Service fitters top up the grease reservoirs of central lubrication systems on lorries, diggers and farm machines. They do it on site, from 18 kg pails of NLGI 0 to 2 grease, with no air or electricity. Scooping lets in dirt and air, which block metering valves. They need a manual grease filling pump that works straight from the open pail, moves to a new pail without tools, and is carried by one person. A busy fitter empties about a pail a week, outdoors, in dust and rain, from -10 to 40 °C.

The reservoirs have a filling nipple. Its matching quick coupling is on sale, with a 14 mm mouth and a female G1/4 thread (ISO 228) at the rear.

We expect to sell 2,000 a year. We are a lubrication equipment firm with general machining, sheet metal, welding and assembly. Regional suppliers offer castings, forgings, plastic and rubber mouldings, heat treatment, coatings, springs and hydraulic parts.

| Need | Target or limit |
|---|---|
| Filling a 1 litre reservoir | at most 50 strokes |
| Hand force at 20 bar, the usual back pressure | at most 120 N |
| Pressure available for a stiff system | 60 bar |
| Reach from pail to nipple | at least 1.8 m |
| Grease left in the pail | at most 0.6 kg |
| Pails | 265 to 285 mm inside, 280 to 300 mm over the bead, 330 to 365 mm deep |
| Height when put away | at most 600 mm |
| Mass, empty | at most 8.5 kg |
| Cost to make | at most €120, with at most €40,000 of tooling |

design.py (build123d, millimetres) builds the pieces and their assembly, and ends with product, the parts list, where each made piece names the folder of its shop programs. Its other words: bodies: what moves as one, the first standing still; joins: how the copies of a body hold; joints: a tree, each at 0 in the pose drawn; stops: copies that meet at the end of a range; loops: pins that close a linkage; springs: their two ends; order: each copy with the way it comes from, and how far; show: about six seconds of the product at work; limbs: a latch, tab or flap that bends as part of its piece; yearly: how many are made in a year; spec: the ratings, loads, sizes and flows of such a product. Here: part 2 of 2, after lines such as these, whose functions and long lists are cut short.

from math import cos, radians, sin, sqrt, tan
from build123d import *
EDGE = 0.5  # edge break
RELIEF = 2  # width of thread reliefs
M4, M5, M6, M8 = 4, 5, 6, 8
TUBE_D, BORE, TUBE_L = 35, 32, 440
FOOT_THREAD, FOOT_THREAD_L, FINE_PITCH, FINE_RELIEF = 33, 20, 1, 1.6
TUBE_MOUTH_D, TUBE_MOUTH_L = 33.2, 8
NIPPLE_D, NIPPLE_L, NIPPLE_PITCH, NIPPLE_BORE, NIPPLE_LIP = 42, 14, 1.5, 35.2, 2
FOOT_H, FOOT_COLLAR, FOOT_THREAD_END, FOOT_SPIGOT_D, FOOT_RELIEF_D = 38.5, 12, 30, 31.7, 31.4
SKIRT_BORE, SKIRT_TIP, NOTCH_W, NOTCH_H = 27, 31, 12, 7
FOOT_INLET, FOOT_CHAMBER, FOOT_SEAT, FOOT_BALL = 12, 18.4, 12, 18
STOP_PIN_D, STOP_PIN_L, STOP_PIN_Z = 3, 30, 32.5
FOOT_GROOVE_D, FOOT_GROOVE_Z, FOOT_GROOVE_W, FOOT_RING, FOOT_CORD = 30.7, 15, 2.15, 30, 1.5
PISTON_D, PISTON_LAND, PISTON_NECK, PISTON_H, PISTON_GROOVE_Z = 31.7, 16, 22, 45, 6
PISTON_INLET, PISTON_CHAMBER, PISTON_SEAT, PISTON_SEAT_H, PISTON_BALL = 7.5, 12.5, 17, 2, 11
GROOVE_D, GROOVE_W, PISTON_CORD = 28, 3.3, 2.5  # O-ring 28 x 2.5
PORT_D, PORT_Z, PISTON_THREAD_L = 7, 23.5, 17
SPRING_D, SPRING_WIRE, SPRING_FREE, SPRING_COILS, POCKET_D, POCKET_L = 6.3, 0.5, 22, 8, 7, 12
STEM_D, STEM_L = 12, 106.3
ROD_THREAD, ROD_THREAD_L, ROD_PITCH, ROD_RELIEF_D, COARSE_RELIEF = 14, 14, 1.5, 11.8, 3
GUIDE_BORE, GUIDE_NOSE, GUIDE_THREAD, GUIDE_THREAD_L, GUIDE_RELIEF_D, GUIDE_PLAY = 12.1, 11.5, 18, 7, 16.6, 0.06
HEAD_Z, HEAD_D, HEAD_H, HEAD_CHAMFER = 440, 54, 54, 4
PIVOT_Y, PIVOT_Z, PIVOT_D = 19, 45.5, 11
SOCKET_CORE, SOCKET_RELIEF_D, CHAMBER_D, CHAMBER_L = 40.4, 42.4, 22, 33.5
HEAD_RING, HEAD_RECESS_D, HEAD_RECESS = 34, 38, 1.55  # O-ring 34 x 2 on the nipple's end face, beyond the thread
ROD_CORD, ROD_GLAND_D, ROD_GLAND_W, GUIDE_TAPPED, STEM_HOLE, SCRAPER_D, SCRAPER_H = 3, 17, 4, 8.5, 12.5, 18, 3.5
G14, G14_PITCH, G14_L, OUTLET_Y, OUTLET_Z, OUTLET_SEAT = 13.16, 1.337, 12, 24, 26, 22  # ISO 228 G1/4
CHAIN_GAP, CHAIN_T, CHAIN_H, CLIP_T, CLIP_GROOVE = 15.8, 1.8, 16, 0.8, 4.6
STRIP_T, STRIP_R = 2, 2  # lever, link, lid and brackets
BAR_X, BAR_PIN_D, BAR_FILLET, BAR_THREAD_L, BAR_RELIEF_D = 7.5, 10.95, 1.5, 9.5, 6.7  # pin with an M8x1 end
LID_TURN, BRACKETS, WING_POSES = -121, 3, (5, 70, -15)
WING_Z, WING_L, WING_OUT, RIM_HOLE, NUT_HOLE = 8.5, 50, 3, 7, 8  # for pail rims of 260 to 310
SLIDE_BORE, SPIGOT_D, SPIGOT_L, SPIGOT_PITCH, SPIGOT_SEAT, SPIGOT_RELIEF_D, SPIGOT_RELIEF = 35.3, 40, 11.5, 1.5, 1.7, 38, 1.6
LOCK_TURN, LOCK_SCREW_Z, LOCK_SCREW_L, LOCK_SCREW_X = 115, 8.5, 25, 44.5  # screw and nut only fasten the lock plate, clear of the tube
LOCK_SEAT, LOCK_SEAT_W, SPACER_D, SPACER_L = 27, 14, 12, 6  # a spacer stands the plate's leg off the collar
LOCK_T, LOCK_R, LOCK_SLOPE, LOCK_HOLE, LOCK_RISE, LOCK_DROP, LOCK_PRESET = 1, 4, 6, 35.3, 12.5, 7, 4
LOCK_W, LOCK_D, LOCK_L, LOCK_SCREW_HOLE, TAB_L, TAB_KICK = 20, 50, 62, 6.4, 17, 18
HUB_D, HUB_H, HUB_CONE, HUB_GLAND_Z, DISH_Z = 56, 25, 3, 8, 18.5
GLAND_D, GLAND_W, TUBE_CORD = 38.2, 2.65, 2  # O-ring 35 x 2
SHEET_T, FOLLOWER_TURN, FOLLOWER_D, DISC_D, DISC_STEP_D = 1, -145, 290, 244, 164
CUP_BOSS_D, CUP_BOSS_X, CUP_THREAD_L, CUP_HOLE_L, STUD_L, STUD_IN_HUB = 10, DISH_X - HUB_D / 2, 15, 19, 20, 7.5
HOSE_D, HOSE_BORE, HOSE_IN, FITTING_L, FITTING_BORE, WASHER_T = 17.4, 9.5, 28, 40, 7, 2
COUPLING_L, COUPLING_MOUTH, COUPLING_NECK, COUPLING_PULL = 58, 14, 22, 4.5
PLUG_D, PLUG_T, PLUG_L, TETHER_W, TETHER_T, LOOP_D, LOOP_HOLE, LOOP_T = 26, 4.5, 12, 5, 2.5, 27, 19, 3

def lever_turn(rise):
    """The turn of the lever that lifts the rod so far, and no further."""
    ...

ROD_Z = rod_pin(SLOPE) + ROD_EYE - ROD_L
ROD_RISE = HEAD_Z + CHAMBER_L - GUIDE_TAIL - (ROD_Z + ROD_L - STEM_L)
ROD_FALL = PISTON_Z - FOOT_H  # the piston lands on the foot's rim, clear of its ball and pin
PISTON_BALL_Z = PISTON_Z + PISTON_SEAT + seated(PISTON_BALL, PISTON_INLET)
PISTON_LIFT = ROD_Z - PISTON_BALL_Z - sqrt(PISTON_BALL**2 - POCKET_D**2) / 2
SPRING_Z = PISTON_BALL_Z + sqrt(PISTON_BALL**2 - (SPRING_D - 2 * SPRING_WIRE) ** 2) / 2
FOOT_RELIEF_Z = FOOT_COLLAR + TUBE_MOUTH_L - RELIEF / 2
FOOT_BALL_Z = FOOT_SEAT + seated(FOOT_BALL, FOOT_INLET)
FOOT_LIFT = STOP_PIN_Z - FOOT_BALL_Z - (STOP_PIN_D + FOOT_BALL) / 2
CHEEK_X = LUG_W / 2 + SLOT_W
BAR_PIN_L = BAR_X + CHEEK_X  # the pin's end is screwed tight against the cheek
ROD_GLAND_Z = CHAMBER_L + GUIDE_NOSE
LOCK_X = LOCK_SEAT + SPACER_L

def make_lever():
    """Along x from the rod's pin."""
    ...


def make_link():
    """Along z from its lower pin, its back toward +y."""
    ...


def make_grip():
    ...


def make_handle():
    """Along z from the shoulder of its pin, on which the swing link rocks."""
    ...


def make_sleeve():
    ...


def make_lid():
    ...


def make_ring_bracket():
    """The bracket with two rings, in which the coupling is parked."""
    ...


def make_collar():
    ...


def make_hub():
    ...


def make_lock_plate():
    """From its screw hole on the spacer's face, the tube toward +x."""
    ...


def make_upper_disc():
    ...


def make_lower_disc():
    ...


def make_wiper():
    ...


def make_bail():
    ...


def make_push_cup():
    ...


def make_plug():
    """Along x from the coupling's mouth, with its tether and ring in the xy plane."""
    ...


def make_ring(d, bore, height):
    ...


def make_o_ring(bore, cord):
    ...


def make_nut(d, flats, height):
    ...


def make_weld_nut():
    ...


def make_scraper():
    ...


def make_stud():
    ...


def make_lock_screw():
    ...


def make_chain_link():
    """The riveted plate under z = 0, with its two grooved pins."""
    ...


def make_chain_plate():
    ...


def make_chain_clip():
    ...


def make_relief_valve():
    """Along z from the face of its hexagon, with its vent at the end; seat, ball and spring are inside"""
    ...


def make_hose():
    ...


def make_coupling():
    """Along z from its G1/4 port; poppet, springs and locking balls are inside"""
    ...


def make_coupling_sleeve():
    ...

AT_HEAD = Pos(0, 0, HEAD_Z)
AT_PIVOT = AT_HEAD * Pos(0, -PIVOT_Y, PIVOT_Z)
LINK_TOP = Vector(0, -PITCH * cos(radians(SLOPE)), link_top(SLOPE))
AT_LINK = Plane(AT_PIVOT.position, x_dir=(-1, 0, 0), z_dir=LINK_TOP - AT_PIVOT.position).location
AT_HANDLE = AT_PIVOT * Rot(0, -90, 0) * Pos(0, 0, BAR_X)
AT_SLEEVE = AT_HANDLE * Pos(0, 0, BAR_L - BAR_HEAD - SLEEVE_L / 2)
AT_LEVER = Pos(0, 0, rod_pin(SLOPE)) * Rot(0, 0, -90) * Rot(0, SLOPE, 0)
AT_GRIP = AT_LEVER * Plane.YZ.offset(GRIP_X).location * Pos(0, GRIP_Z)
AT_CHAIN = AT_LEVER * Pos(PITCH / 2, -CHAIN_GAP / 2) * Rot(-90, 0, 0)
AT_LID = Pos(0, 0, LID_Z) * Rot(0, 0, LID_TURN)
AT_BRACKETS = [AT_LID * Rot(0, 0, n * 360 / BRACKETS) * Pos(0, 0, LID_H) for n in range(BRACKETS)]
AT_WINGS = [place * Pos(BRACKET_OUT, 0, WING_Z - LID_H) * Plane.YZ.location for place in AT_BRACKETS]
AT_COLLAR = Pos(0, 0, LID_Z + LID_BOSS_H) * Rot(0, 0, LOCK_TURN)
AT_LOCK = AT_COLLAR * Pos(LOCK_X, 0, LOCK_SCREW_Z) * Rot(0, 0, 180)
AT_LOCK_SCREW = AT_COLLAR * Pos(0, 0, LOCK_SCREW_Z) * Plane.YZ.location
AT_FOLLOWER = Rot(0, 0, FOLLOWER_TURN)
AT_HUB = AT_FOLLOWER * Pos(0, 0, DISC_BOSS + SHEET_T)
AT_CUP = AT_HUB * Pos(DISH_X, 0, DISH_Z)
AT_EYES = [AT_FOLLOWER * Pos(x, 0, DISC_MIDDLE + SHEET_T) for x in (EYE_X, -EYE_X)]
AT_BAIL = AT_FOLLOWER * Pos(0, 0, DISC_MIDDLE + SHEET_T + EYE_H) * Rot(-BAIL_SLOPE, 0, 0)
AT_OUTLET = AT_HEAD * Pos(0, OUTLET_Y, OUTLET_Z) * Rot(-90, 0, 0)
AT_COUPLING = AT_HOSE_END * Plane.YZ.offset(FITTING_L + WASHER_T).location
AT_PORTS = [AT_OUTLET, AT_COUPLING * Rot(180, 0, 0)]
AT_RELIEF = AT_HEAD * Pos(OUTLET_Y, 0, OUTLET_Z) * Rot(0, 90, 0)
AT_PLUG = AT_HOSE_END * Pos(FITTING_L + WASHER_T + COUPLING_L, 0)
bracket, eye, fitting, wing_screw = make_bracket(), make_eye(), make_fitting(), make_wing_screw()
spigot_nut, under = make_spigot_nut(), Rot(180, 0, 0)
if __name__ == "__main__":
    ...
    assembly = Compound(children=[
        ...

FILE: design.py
        AT_HEAD * Pos(0, 0, ROD_GLAND_Z + ROD_GLAND_W / 2) * make_o_ring(STEM_D, ROD_CORD),  # Rod seal-1
        AT_HEAD * Pos(0, 0, HEAD_H - SCRAPER_H) * make_scraper(),  # Rod scraper-1
        AT_LINK * make_link(),  # Swing link-1
        AT_HANDLE * make_handle(),  # Handle bar-1
        AT_SLEEVE * make_sleeve(),  # Handle sleeve-1
        AT_LEVER * make_lever(),  # Lever-1
        AT_GRIP * make_grip(),  # Lever grip-1
        AT_CHAIN * make_chain_link(),  # Chain link-1
        AT_CHAIN * Pos(0, 0, CHAIN_GAP) * make_chain_plate(),  # Chain plate-1
        AT_CHAIN * Pos(0, 0, CHAIN_GAP + CHAIN_T) * make_chain_clip(),  # Chain clip-1
        AT_LID * make_lid(),  # Lid-1
        AT_BRACKETS[0] * make_ring_bracket(),  # Ring bracket-1
        *[place * bracket for place in AT_BRACKETS[1:]],  # Bracket
        *[place * Pos(0, 0, -STRIP_T) * under * make_weld_nut() for place in AT_WINGS],  # Weld nut
        *[place * Pos(0, 0, WING_OUT) * Rot(0, 0, turn) * wing_screw for place, turn in zip(AT_WINGS, WING_POSES)],  # Wing screw
        AT_COLLAR * make_collar(),  # Collar-1
        AT_COLLAR * Pos(0, 0, -STRIP_T) * under * spigot_nut,  # Spigot nut-1
        AT_LOCK * make_lock_plate(),  # Lock plate-1
        AT_LOCK_SCREW * Pos(0, 0, LOCK_SEAT) * make_ring(SPACER_D, LOCK_SCREW_HOLE, SPACER_L),  # Lock spacer-1
        AT_LOCK_SCREW * Pos(0, 0, LOCK_X + LOCK_T) * make_nut(M6, 10, 3),  # Lock nut-1
        AT_LOCK_SCREW * Pos(0, 0, LOCK_SCREW_X) * make_lock_screw(),  # Lock screw-1
        AT_FOLLOWER * make_lower_disc(),  # Lower disc-1
        Pos(0, 0, SHEET_T) * make_wiper(),  # Follower wiper-1
        AT_FOLLOWER * make_upper_disc(),  # Upper disc-1
        AT_HUB * make_hub(),  # Hub-1
        AT_HUB * Pos(0, 0, HUB_GLAND_Z + GLAND_W / 2) * make_o_ring(TUBE_D, TUBE_CORD),  # Tube seal-1
        AT_HUB * Pos(0, 0, -2 * SHEET_T) * under * spigot_nut,  # Spigot nut-2
        AT_CUP * make_push_cup(),  # Push cup-1
        AT_CUP * Plane.YZ.offset(STUD_L - STUD_IN_HUB - CUP_BOSS_X).location * make_stud(),  # Cup stud-1
        *[place * eye for place in AT_EYES],  # Bail eye
        *[place * Pos(0, 0, -2 * SHEET_T) * under * make_nut(M4, 7, 3.2) for place in AT_EYES],  # Eye nut
        AT_BAIL * make_bail(),  # Bail-1
        *[place * make_ring(20.6, 13.7, WASHER_T) for place in (*AT_PORTS, AT_RELIEF)],  # Bonded washer
        *[place * Pos(0, 0, WASHER_T) * fitting for place in AT_PORTS],  # Hose end
        AT_RELIEF * Pos(0, 0, WASHER_T) * make_relief_valve(),  # Relief valve-1
        Pos(0, 0, 0) * make_hose(),  # Hose-1
        AT_COUPLING * make_coupling(),  # Coupling-1
        AT_COUPLING * make_coupling_sleeve(),  # Coupling sleeve-1
        AT_PLUG * make_plug(),  # Dust plug-1
    ])


def made(folder, material, finish, **more):
    return {"folder": folder, "material": material, "finish": finish, **more}


def bought(name, finish="zinc steel", material="steel", **more):
    return {"bought": name, "finish": finish, "material": material, **more}


def thread(male, d, pitch, start, end):
    start, end = (p if isinstance(p, tuple) else (0, 0, p) for p in (start, end))
    return {"male": male, "d": d, "pitch": pitch, "from": start, "to": end}


def joint(name, kind, on, at, axis, span, **more):
    return {"name": name, "type": kind, "on": on, "moves": name, "at": at, "axis": axis, "range": span, **more}


def put(copies, way=None, travel=0):
    return {"put": copies.split(", "), **({"from": way, "travel": travel} if travel else {})}


def group(name, *steps):
    return {"group": name, "steps": steps}


X, Y, UP, DOWN = Vector(1, 0, 0), Vector(0, 1, 0), Vector(0, 0, 1), Vector(0, 0, -1)
FREE_CUTTING, S355, DC01, NBR, CRMO = "free-cutting steel 11SMnPb30", "structural steel S355", "steel DC01", "rubber NBR", "alloy steel 42CrMo4"
LEVER_WAY, CUP_WAY, HOSE_WAY, LOCK_WAY = Plane(AT_LEVER).x_dir, Plane(AT_CUP).x_dir, Plane(AT_PLUG).x_dir, Plane(AT_COLLAR).x_dir
WING_WAYS = [Plane(place).z_dir for place in AT_WINGS]
RAISED, PRESSED = lever_turn(-ROD_FALL), lever_turn(ROD_RISE)
LID_TRAVEL, FOLLOWER_TRAVEL = [-211, 94.1], [-40, 266.79]  # the follower rises until its push cup meets the lid's dome
BAIL_UP, BAIL_FLAT, TAB_PRESS = -33.8, 28, 4
WING_TURNS = [-360 * WING_OUT, 360 * (WING_L - WING_OUT)]
WINGS_BACK = {f"wing screw {n}": 360 * 20 for n in (1, 2, 3)}  # else their tips reach in over the follower's wiper
SPIGOT_THREAD = thread(True, SPIGOT_D, SPIGOT_PITCH, -SPIGOT_SEAT - SPIGOT_RELIEF, -SPIGOT_L)
STROKE = [{"move": {"foot ball": 0, "piston ball": 3}, "seconds": 0.1}, {"move": {"lever": RAISED}, "seconds": 1.2},
          {"move": {"foot ball": 3, "piston ball": 0}, "seconds": 0.1}, {"move": {"lever": PRESSED}, "seconds": 1.5}]

product = {
    "name": "Hand-lever grease filling pump",
    "yearly": 2000,
    "pieces": {
        "Tube": made("tube", S355, "zinc steel", threads=[thread(False, FOOT_THREAD, FINE_PITCH, TUBE_MOUTH_L, FOOT_THREAD_L)]),
        "Tube nipple": made("nipple", S355, "zinc steel", threads=[thread(True, NIPPLE_D, NIPPLE_PITCH, NIPPLE_L, 0)]),
        "Foot valve": made("foot", FREE_CUTTING, "zinc steel", threads=[thread(True, FOOT_THREAD, FINE_PITCH, FOOT_THREAD_END, FOOT_RELIEF_Z + RELIEF)]),
        "Piston": made("piston", "brass C360", "brass", threads=[thread(False, ROD_THREAD, ROD_PITCH, PISTON_H, PISTON_H - PISTON_THREAD_L)]),
        "Rod": made("rod", CRMO, "chrome", threads=[thread(True, ROD_THREAD, ROD_PITCH, 0, ROD_THREAD_L - COARSE_RELIEF)]),
        "Guide bush": made("guide", "phosphor bronze", "bronze", threads=[thread(True, GUIDE_THREAD, FINE_PITCH, GUIDE_THREAD_L, FINE_RELIEF)]),
        "Valve spring": made("spring", "spring steel", "steel"),
        "Head": made("head", FREE_CUTTING, "zinc steel", threads=[
            thread(False, NIPPLE_D, NIPPLE_PITCH, 0, NIPPLE_L - COARSE_RELIEF), thread(False, GUIDE_THREAD, FINE_PITCH, CHAMBER_L, CHAMBER_L + GUIDE_TAPPED),
            thread(False, M8, FINE_PITCH, (CHEEK_X, -PIVOT_Y, PIVOT_Z), (PIVOT_Y, -PIVOT_Y, PIVOT_Z)),
            thread(False, G14, G14_PITCH, (0, OUTLET_Y, OUTLET_Z), (0, CHAMBER_D / 2, OUTLET_Z)),
            thread(False, G14, G14_PITCH, (OUTLET_Y, 0, OUTLET_Z), (CHAMBER_D / 2, 0, OUTLET_Z))]),
        "Swing link": made("link", S355, "zinc steel"),
        "Handle bar": made("handle", CRMO, "zinc steel", threads=[thread(True, M8, FINE_PITCH, -BAR_PIN_L - BAR_THREAD_L, -BAR_PIN_L - FINE_RELIEF)]),
        "Handle sleeve": made("sleeve", NBR, "black rubber"),
        "Lever": made("lever", S355, "#4a4c52 paint"),
        "Lever grip": made("grip", NBR, "black rubber"),
        "Lid": made("lid", S355, "black paint"),
        "Bracket": made("bracket", S355, "dark grey paint"),
        "Ring bracket": made("ring_bracket", S355, "dark grey paint"),
        "Collar": made("collar", FREE_CUTTING, "blackened steel", threads=[
            SPIGOT_THREAD, thread(False, M6, 1, (LOCK_SEAT, 0, LOCK_SCREW_Z), (SLIDE_BORE / 2, 0, LOCK_SCREW_Z))]),
        "Lock plate": made("lock_plate", "spring steel", "blackened steel"),
        "Upper disc": made("upper_disc", DC01, "zinc steel"),
        "Lower disc": made("lower_disc", DC01, "zinc steel"),
        "Follower wiper": made("wiper", NBR, "black rubber"),
        "Hub": made("hub", FREE_CUTTING, "blackened steel", threads=[
            SPIGOT_THREAD, thread(False, M5, 0.8, (HUB_D / 2, 0, DISH_Z), (SLIDE_BORE / 2, 0, DISH_Z))]),
        "Push cup": made("push_cup", "zinc", "nickel", threads=[thread(False, M5, 0.8, (-CUP_BOSS_X, 0, 0), (CUP_THREAD_L - CUP_BOSS_X, 0, 0))]),
        "Bail eye": made("eye", FREE_CUTTING, "zinc steel"),
        "Bail": made("bail", "stainless spring steel 301", "stainless steel"),
        "Dust plug": made("plug", NBR, "black rubber"),
        "Foot ball": {"bought": f"BALL {FOOT_BALL}"},
        "Piston ball": {"bought": f"BALL {PISTON_BALL}"},
        "Foot seal": {"bought": f"ORING {FOOT_RING}x{FOOT_CORD}", "material": NBR},
        "Piston seal": {"bought": f"ORING {GROOVE_D}x{PISTON_CORD} NBR 90 Shore A", "material": NBR},  # hard, for the piston's play at 60 bar
        "Head seal": {"bought": f"ORING {HEAD_RING}x{TUBE_CORD}", "material": NBR},
        "Tube seal": {"bought": f"ORING {TUBE_D}x{TUBE_CORD}", "material": NBR},
        "Rod seal": {"bought": f"ORING {STEM_D}x{ROD_CORD}", "material": NBR},
        "Lock nut": {"bought": "ISO4035 M6", "finish": "blackened steel"},
        "Lock screw": {"bought": f"ISO4762 M6x{LOCK_SCREW_L}", "finish": "blackened steel"},
        "Eye nut": {"bought": "ISO4032 M4"},
        "Cup stud": {"bought": f"ISO4026 M5x{STUD_L}"},
        "Stop pin": bought(f"ISO 8752 slotted spring pin {STOP_PIN_D} x {STOP_PIN_L}", "blackened steel", "spring steel"),
        "Lock spacer": bought(f"steel spacer sleeve {LOCK_SCREW_HOLE} x {SPACER_D} x {SPACER_L}", "blackened steel"),
        "Rod scraper": bought("metal-cased rod scraper 12 x 18 x 3.5/5", "black rubber", "rubber PU"),  # its case is steel
        "Chain link": bought("ISO 606 12B connecting link: plate with two hardened pins", "nickel", "hardened steel"),
        "Chain plate": bought("ISO 606 12B connecting link: loose plate", "nickel", "hardened steel"),
        "Chain clip": bought("ISO 606 12B connecting link: spring clip", "nickel", "spring steel", flexible=True),
        "Weld nut": bought("DIN 929 weld nut M6", "dark grey paint", threads=[thread(False, M6, 1, 0, 5)]),
        "Wing screw": bought(f"pressed wing screw M6x{WING_L}", threads=[thread(True, M6, 1, 0, -WING_L)]),
        "Spigot nut": bought("DIN 981 slotted nut KM8, M40x1.5", threads=[thread(False, SPIGOT_D, SPIGOT_PITCH, 0, 9)]),
        "Bonded washer": bought("bonded sealing washer G1/4, steel with NBR lip"),
        "Hose end": bought("crimp hose fitting G1/4 male for 3/8 in 1SN", threads=[thread(True, G14, G14_PITCH, 0, -G14_L)]),
        "Relief valve": bought("relief valve for grease, G1/4 male, set at 65 bar", threads=[thread(True, G14, G14_PITCH, 0, -G14_L)]),
        "Hose": bought("hydraulic hose EN 853 1SN 3/8 in, 180 bar, 2 m", "black rubber", NBR, grams=700),  # it has a wire braid
        "Coupling": bought("quick coupling for grease filling, type 2510, female, G1/4", threads=[thread(False, G14, G14_PITCH, 0, G14_L + EDGE)]),
        "Coupling sleeve": bought("quick coupling for grease filling, type 2510, female, G1/4", "blackened steel"),
    },
    "bodies": {
        "pump": ["Tube-1", "Head-1"],
        "rod": ["Rod-1", "Piston-1", "Piston seal-1", "Valve spring-1"],
        "lever": ["Lever-1", "Lever grip-1", "Chain link-1", "Chain plate-1", "Chain clip-1"],
        "link": ["Swing link-1"],
        "foot ball": ["Foot ball-1"],
        "piston ball": ["Piston ball-1"],
        "lid": ["Lid-1", "Ring bracket-1", "Bracket-1", "Bracket-2", "Weld nut-1", "Weld nut-2", "Weld nut-3", "Collar-1", "Spigot nut-1",
                "Lock plate-1", "Lock spacer-1", "Lock screw-1", "Lock nut-1"],
        **{f"wing screw {n}": [f"Wing screw-{n}"] for n in (1, 2, 3)},
        "follower": ["Hub-1", "Upper disc-1", "Lower disc-1", "Follower wiper-1", "Tube seal-1", "Spigot nut-2", "Bail eye-1", "Bail eye-2",
                     "Eye nut-1", "Eye nut-2", "Push cup-1", "Cup stud-1"],
        "bail": ["Bail-1"],
        "sleeve": ["Coupling sleeve-1"],
        "plug": ["Dust plug-1"],
    },
    "joins": [
        ["Stop pin-1", "Foot valve-1", "press"], ["Rod scraper-1", "Head-1", "press"],
        ["Handle sleeve-1", "Handle bar-1", "press"], ["Lever grip-1", "Lever-1", "press"], ["Chain clip-1", "Chain link-1", "snap"],
        ["Hose end-1", "Hose-1", "crimp"], ["Hose end-2", "Hose-1", "crimp"],
        # medium-strength threadlocker, which a spanner undoes
        ["Tube nipple-1", "Head-1", "glue"], ["Foot valve-1", "Tube-1", "glue"], ["Eye nut-1", "Bail eye-1", "glue"], ["Eye nut-2", "Bail eye-2", "glue"],
        ["Piston-1", "Rod-1", "glue"], ["Guide bush-1", "Head-1", "glue"], ["Handle bar-1", "Head-1", "glue"],
        ["Spigot nut-1", "Collar-1", "glue"], ["Spigot nut-2", "Hub-1", "glue"], ["Cup stud-1", "Hub-1", "glue"], ["Cup stud-1", "Push cup-1", "glue"],
        # oil-proof nitrile adhesive over both faces of the wiper
        ["Follower wiper-1", "Lower disc-1", "glue"], ["Follower wiper-1", "Upper disc-1", "glue"],
        # copper-brazed before plating
        ["Tube nipple-1", "Tube-1", "braze"],
        # spot and projection welds
        ["Ring bracket-1", "Lid-1", "weld"], ["Bracket-1", "Lid-1", "weld"], ["Bracket-2", "Lid-1", "weld"],
        ["Weld nut-1", "Ring bracket-1", "weld"], ["Weld nut-2", "Bracket-1", "weld"], ["Weld nut-3", "Bracket-2", "weld"],
    ],
    "joints": [
        joint("rod", "slide", "pump", (0, 0, HEAD_Z + CHAMBER_L), UP, [-ROD_FALL, ROD_RISE], holds_by=["Piston seal-1", "Tube-1"]),
        joint("lever", "hinge", "rod", AT_LEVER.position, X, [RAISED, PRESSED], holds_by=["Piston seal-1", "Tube-1"]),
        {"name": "link", "type": "hinge", "on": "pump", "moves": "link", "at": AT_PIVOT.position, "axis": X},
        joint("foot ball", "slide", "pump", (0, 0, FOOT_BALL_Z), UP, [0, FOOT_LIFT], holds_by="load"),
        joint("piston ball", "slide", "rod", (0, 0, PISTON_BALL_Z), UP, [0, PISTON_LIFT], holds_by="load"),
        joint("lid", "slide", "pump", AT_COLLAR.position, UP, LID_TRAVEL, holds_by=["Lock plate-1", "Tube-1"], after={"lock tab": TAB_PRESS}),
        *[joint(f"wing screw {n + 1}", "screw", "lid", AT_WINGS[n].position, WING_WAYS[n], WING_TURNS, pitch=1, comes_out=True) for n in range(BRACKETS)],
        joint("follower", "slide", "pump", AT_HUB.position, UP, FOLLOWER_TRAVEL, holds_by=["Tube seal-1", "Tube-1"],
              after={"bail": BAIL_FLAT, **WINGS_BACK}, comes_out=True, lifted=True),
        joint("bail", "hinge", "follower", AT_BAIL.position, CUP_WAY, [BAIL_UP, BAIL_FLAT], holds_by="posed"),
        joint("sleeve", "slide", "pump", AT_COUPLING.position, HOSE_WAY, [-COUPLING_PULL, 0]),
        joint("plug", "slide", "pump", AT_PLUG.position, HOSE_WAY, [0, 2 * PLUG_L], loose=True),
    ],
    "loops": [{"between": ["lever", "link"], "at": LINK_TOP, "axis": X}],
    "stops": [
        *[{"joint": name, "at": at, "between": ["Rod-1", "Guide bush-1"]} for name, at in (("rod", ROD_RISE), ("lever", PRESSED))],
        *[{"joint": name, "at": at, "between": ["Piston-1", "Foot valve-1"]} for name, at in (("rod", -ROD_FALL), ("lever", RAISED))],
        {"joint": "foot ball", "at": 0, "between": ["Foot ball-1", "Foot valve-1"]},
        {"joint": "foot ball", "at": FOOT_LIFT, "between": ["Foot ball-1", "Stop pin-1"]},
        {"joint": "piston ball", "at": 0, "between": ["Piston ball-1", "Piston-1"]},
        {"joint": "piston ball", "at": PISTON_LIFT, "between": ["Piston ball-1", "Rod-1"]},
        {"joint": "sleeve", "at": 0, "between": ["Coupling sleeve-1", "Coupling-1"]},
        {"joint": "sleeve", "at": -COUPLING_PULL, "between": ["Coupling sleeve-1", "Coupling-1"]},
    ],
    "limbs": [{"name": "lock tab", "of": "Lock plate-1", "box": [[LOCK_R, -LOCK_D, 0], [LOCK_L + TAB_L, LOCK_D, LOCK_L]],
               "at": (AT_LOCK * Pos(LOCK_R, 0, LOCK_RISE + LOCK_T)).position, "axis": Plane(AT_LOCK).y_dir, "range": [0, TAB_PRESS]}],
    "springs": [{"copy": "Valve spring-1", "from": ["piston ball", [0, 0, SPRING_Z]], "to": ["rod", [0, 0, ROD_Z + POCKET_L]]}],
    # Threaded pieces are screwed in along their way, the hose while it hangs straight
    "order": [
        group("tube", put("Tube-1"), put("Tube nipple-1", UP, 20)),
        put("Head-1"), put("Rod seal-1", DOWN, 60), put("Guide bush-1", DOWN, 60), put("Rod scraper-1", UP, 10), put("Head seal-1", DOWN, 25),
        group("plunger", put("Piston-1"), put("Piston seal-1", DOWN, 15), put("Piston ball-1", UP, 40), put("Valve spring-1", UP, 40), put("Rod-1", UP, 30)),
        put("@plunger", DOWN, 130),
        put("@tube", DOWN, 410),
        group("foot", put("Foot valve-1"), put("Foot ball-1", UP, 40), put("Stop pin-1", X, 40), put("Foot seal-1", UP, 20)),
        put("@foot", DOWN, 40),
        put("Swing link-1", -Y, 40),
        group("handle", put("Handle bar-1"), put("Handle sleeve-1", X, 150)),
        put("@handle", -X, 50),
        group("lever", put("Lever-1"), put("Lever grip-1", LEVER_WAY, 110)),
        put("@lever", UP, 60), put("Chain link-1", -X, 30), put("Chain plate-1", X, 15), put("Chain clip-1", -LEVER_WAY, 35),
        group("bracket 1", put("Ring bracket-1"), put("Weld nut-1", -WING_WAYS[0], 70)),
        group("bracket 2", put("Bracket-1"), put("Weld nut-2", -WING_WAYS[1], 70)),
        group("bracket 3", put("Bracket-2"), put("Weld nut-3", -WING_WAYS[2], 70)),
        group("lock screw", put("Lock screw-1"), put("Lock nut-1", -LOCK_WAY, 25)),
        group("lid", put("Lid-1"), *[put(f"@bracket {n}", UP, 50) for n in (1, 2, 3)], put("Collar-1", UP, 20), put("Spigot nut-1", DOWN, 75),
              put("Lock spacer-1", LOCK_WAY, 10), put("Lock plate-1", UP, 40), put("@lock screw", LOCK_WAY, 25),
              *[put(f"Wing screw-{n + 1}", WING_WAYS[n], 60) for n in range(BRACKETS)]),
        put("@lid", DOWN, 400),
        group("hub", put("Hub-1"), put("Tube seal-1", UP, 25), put("Cup stud-1", CUP_WAY, 20), put("Push cup-1", CUP_WAY, 20)),
        group("bail", put("Bail-1"), put("Bail eye-1", CUP_WAY, 20), put("Bail eye-2", -CUP_WAY, 20)),
        group("follower", put("Lower disc-1"), put("Follower wiper-1", UP, 20), put("Upper disc-1", UP, 20), put("@bail", UP, 20),
              put("Eye nut-1, Eye nut-2", DOWN, 15), put("@hub", UP, 50), put("Spigot nut-2", DOWN, 20)),
        put("@follower", DOWN, 60),
        group("hose", put("Hose-1"), put("Hose end-1", -Y, 40), put("Hose end-2", HOSE_WAY, 40), put("Bonded washer-1", -Y, 20)),
        put("Bonded washer-3", X, 20), put("Relief valve-1", X, 25),
        put("@hose", Y, 15),
        put("Bonded washer-2", HOSE_WAY, 20), put("Coupling-1, Coupling sleeve-1", HOSE_WAY, 20), put("Dust plug-1", HOSE_WAY, 20),
    ],
    "show": [{"move": {"plug": 2 * PLUG_L}, "seconds": 0.4}, *STROKE, *STROKE, {"move": {"lever": 0, "foot ball": 0, "plug": 0}, "seconds": 0.5}],
    "spec": {
        "size": [None, None, 563],
        "grams": 7700,
        "mates": [["Head-1", "G1/4 port", AT_OUTLET.position, Y], ["Coupling-1", "type 2510 coupling", AT_PLUG.position, HOSE_WAY]],
        "work": [{"drive": "lever", "by": "arm", "out": "rod", "travel": 31, "newtons": 4350}],
        "loads": [{"in": "Tube-1", "bar": 60}, {"in": "Head-1", "bar": 60}, {"joint": "lever", "newtons": 280},
                  {"on": "Handle bar-1", "newtons": 250, "way": DOWN, "at": AT_SLEEVE.position}],
        "flows": [{"of": "grease", "bar": 60, "in": [0, 0, NOTCH_H + 2], "out": (AT_COUPLING * Pos(0, 0, 25)).position, "bore": FITTING_BORE,
                   "open": {"foot ball": FOOT_LIFT, "piston ball": PISTON_LIFT}, "shut": {"foot ball": 0, "piston ball": 0}}],
    },
}
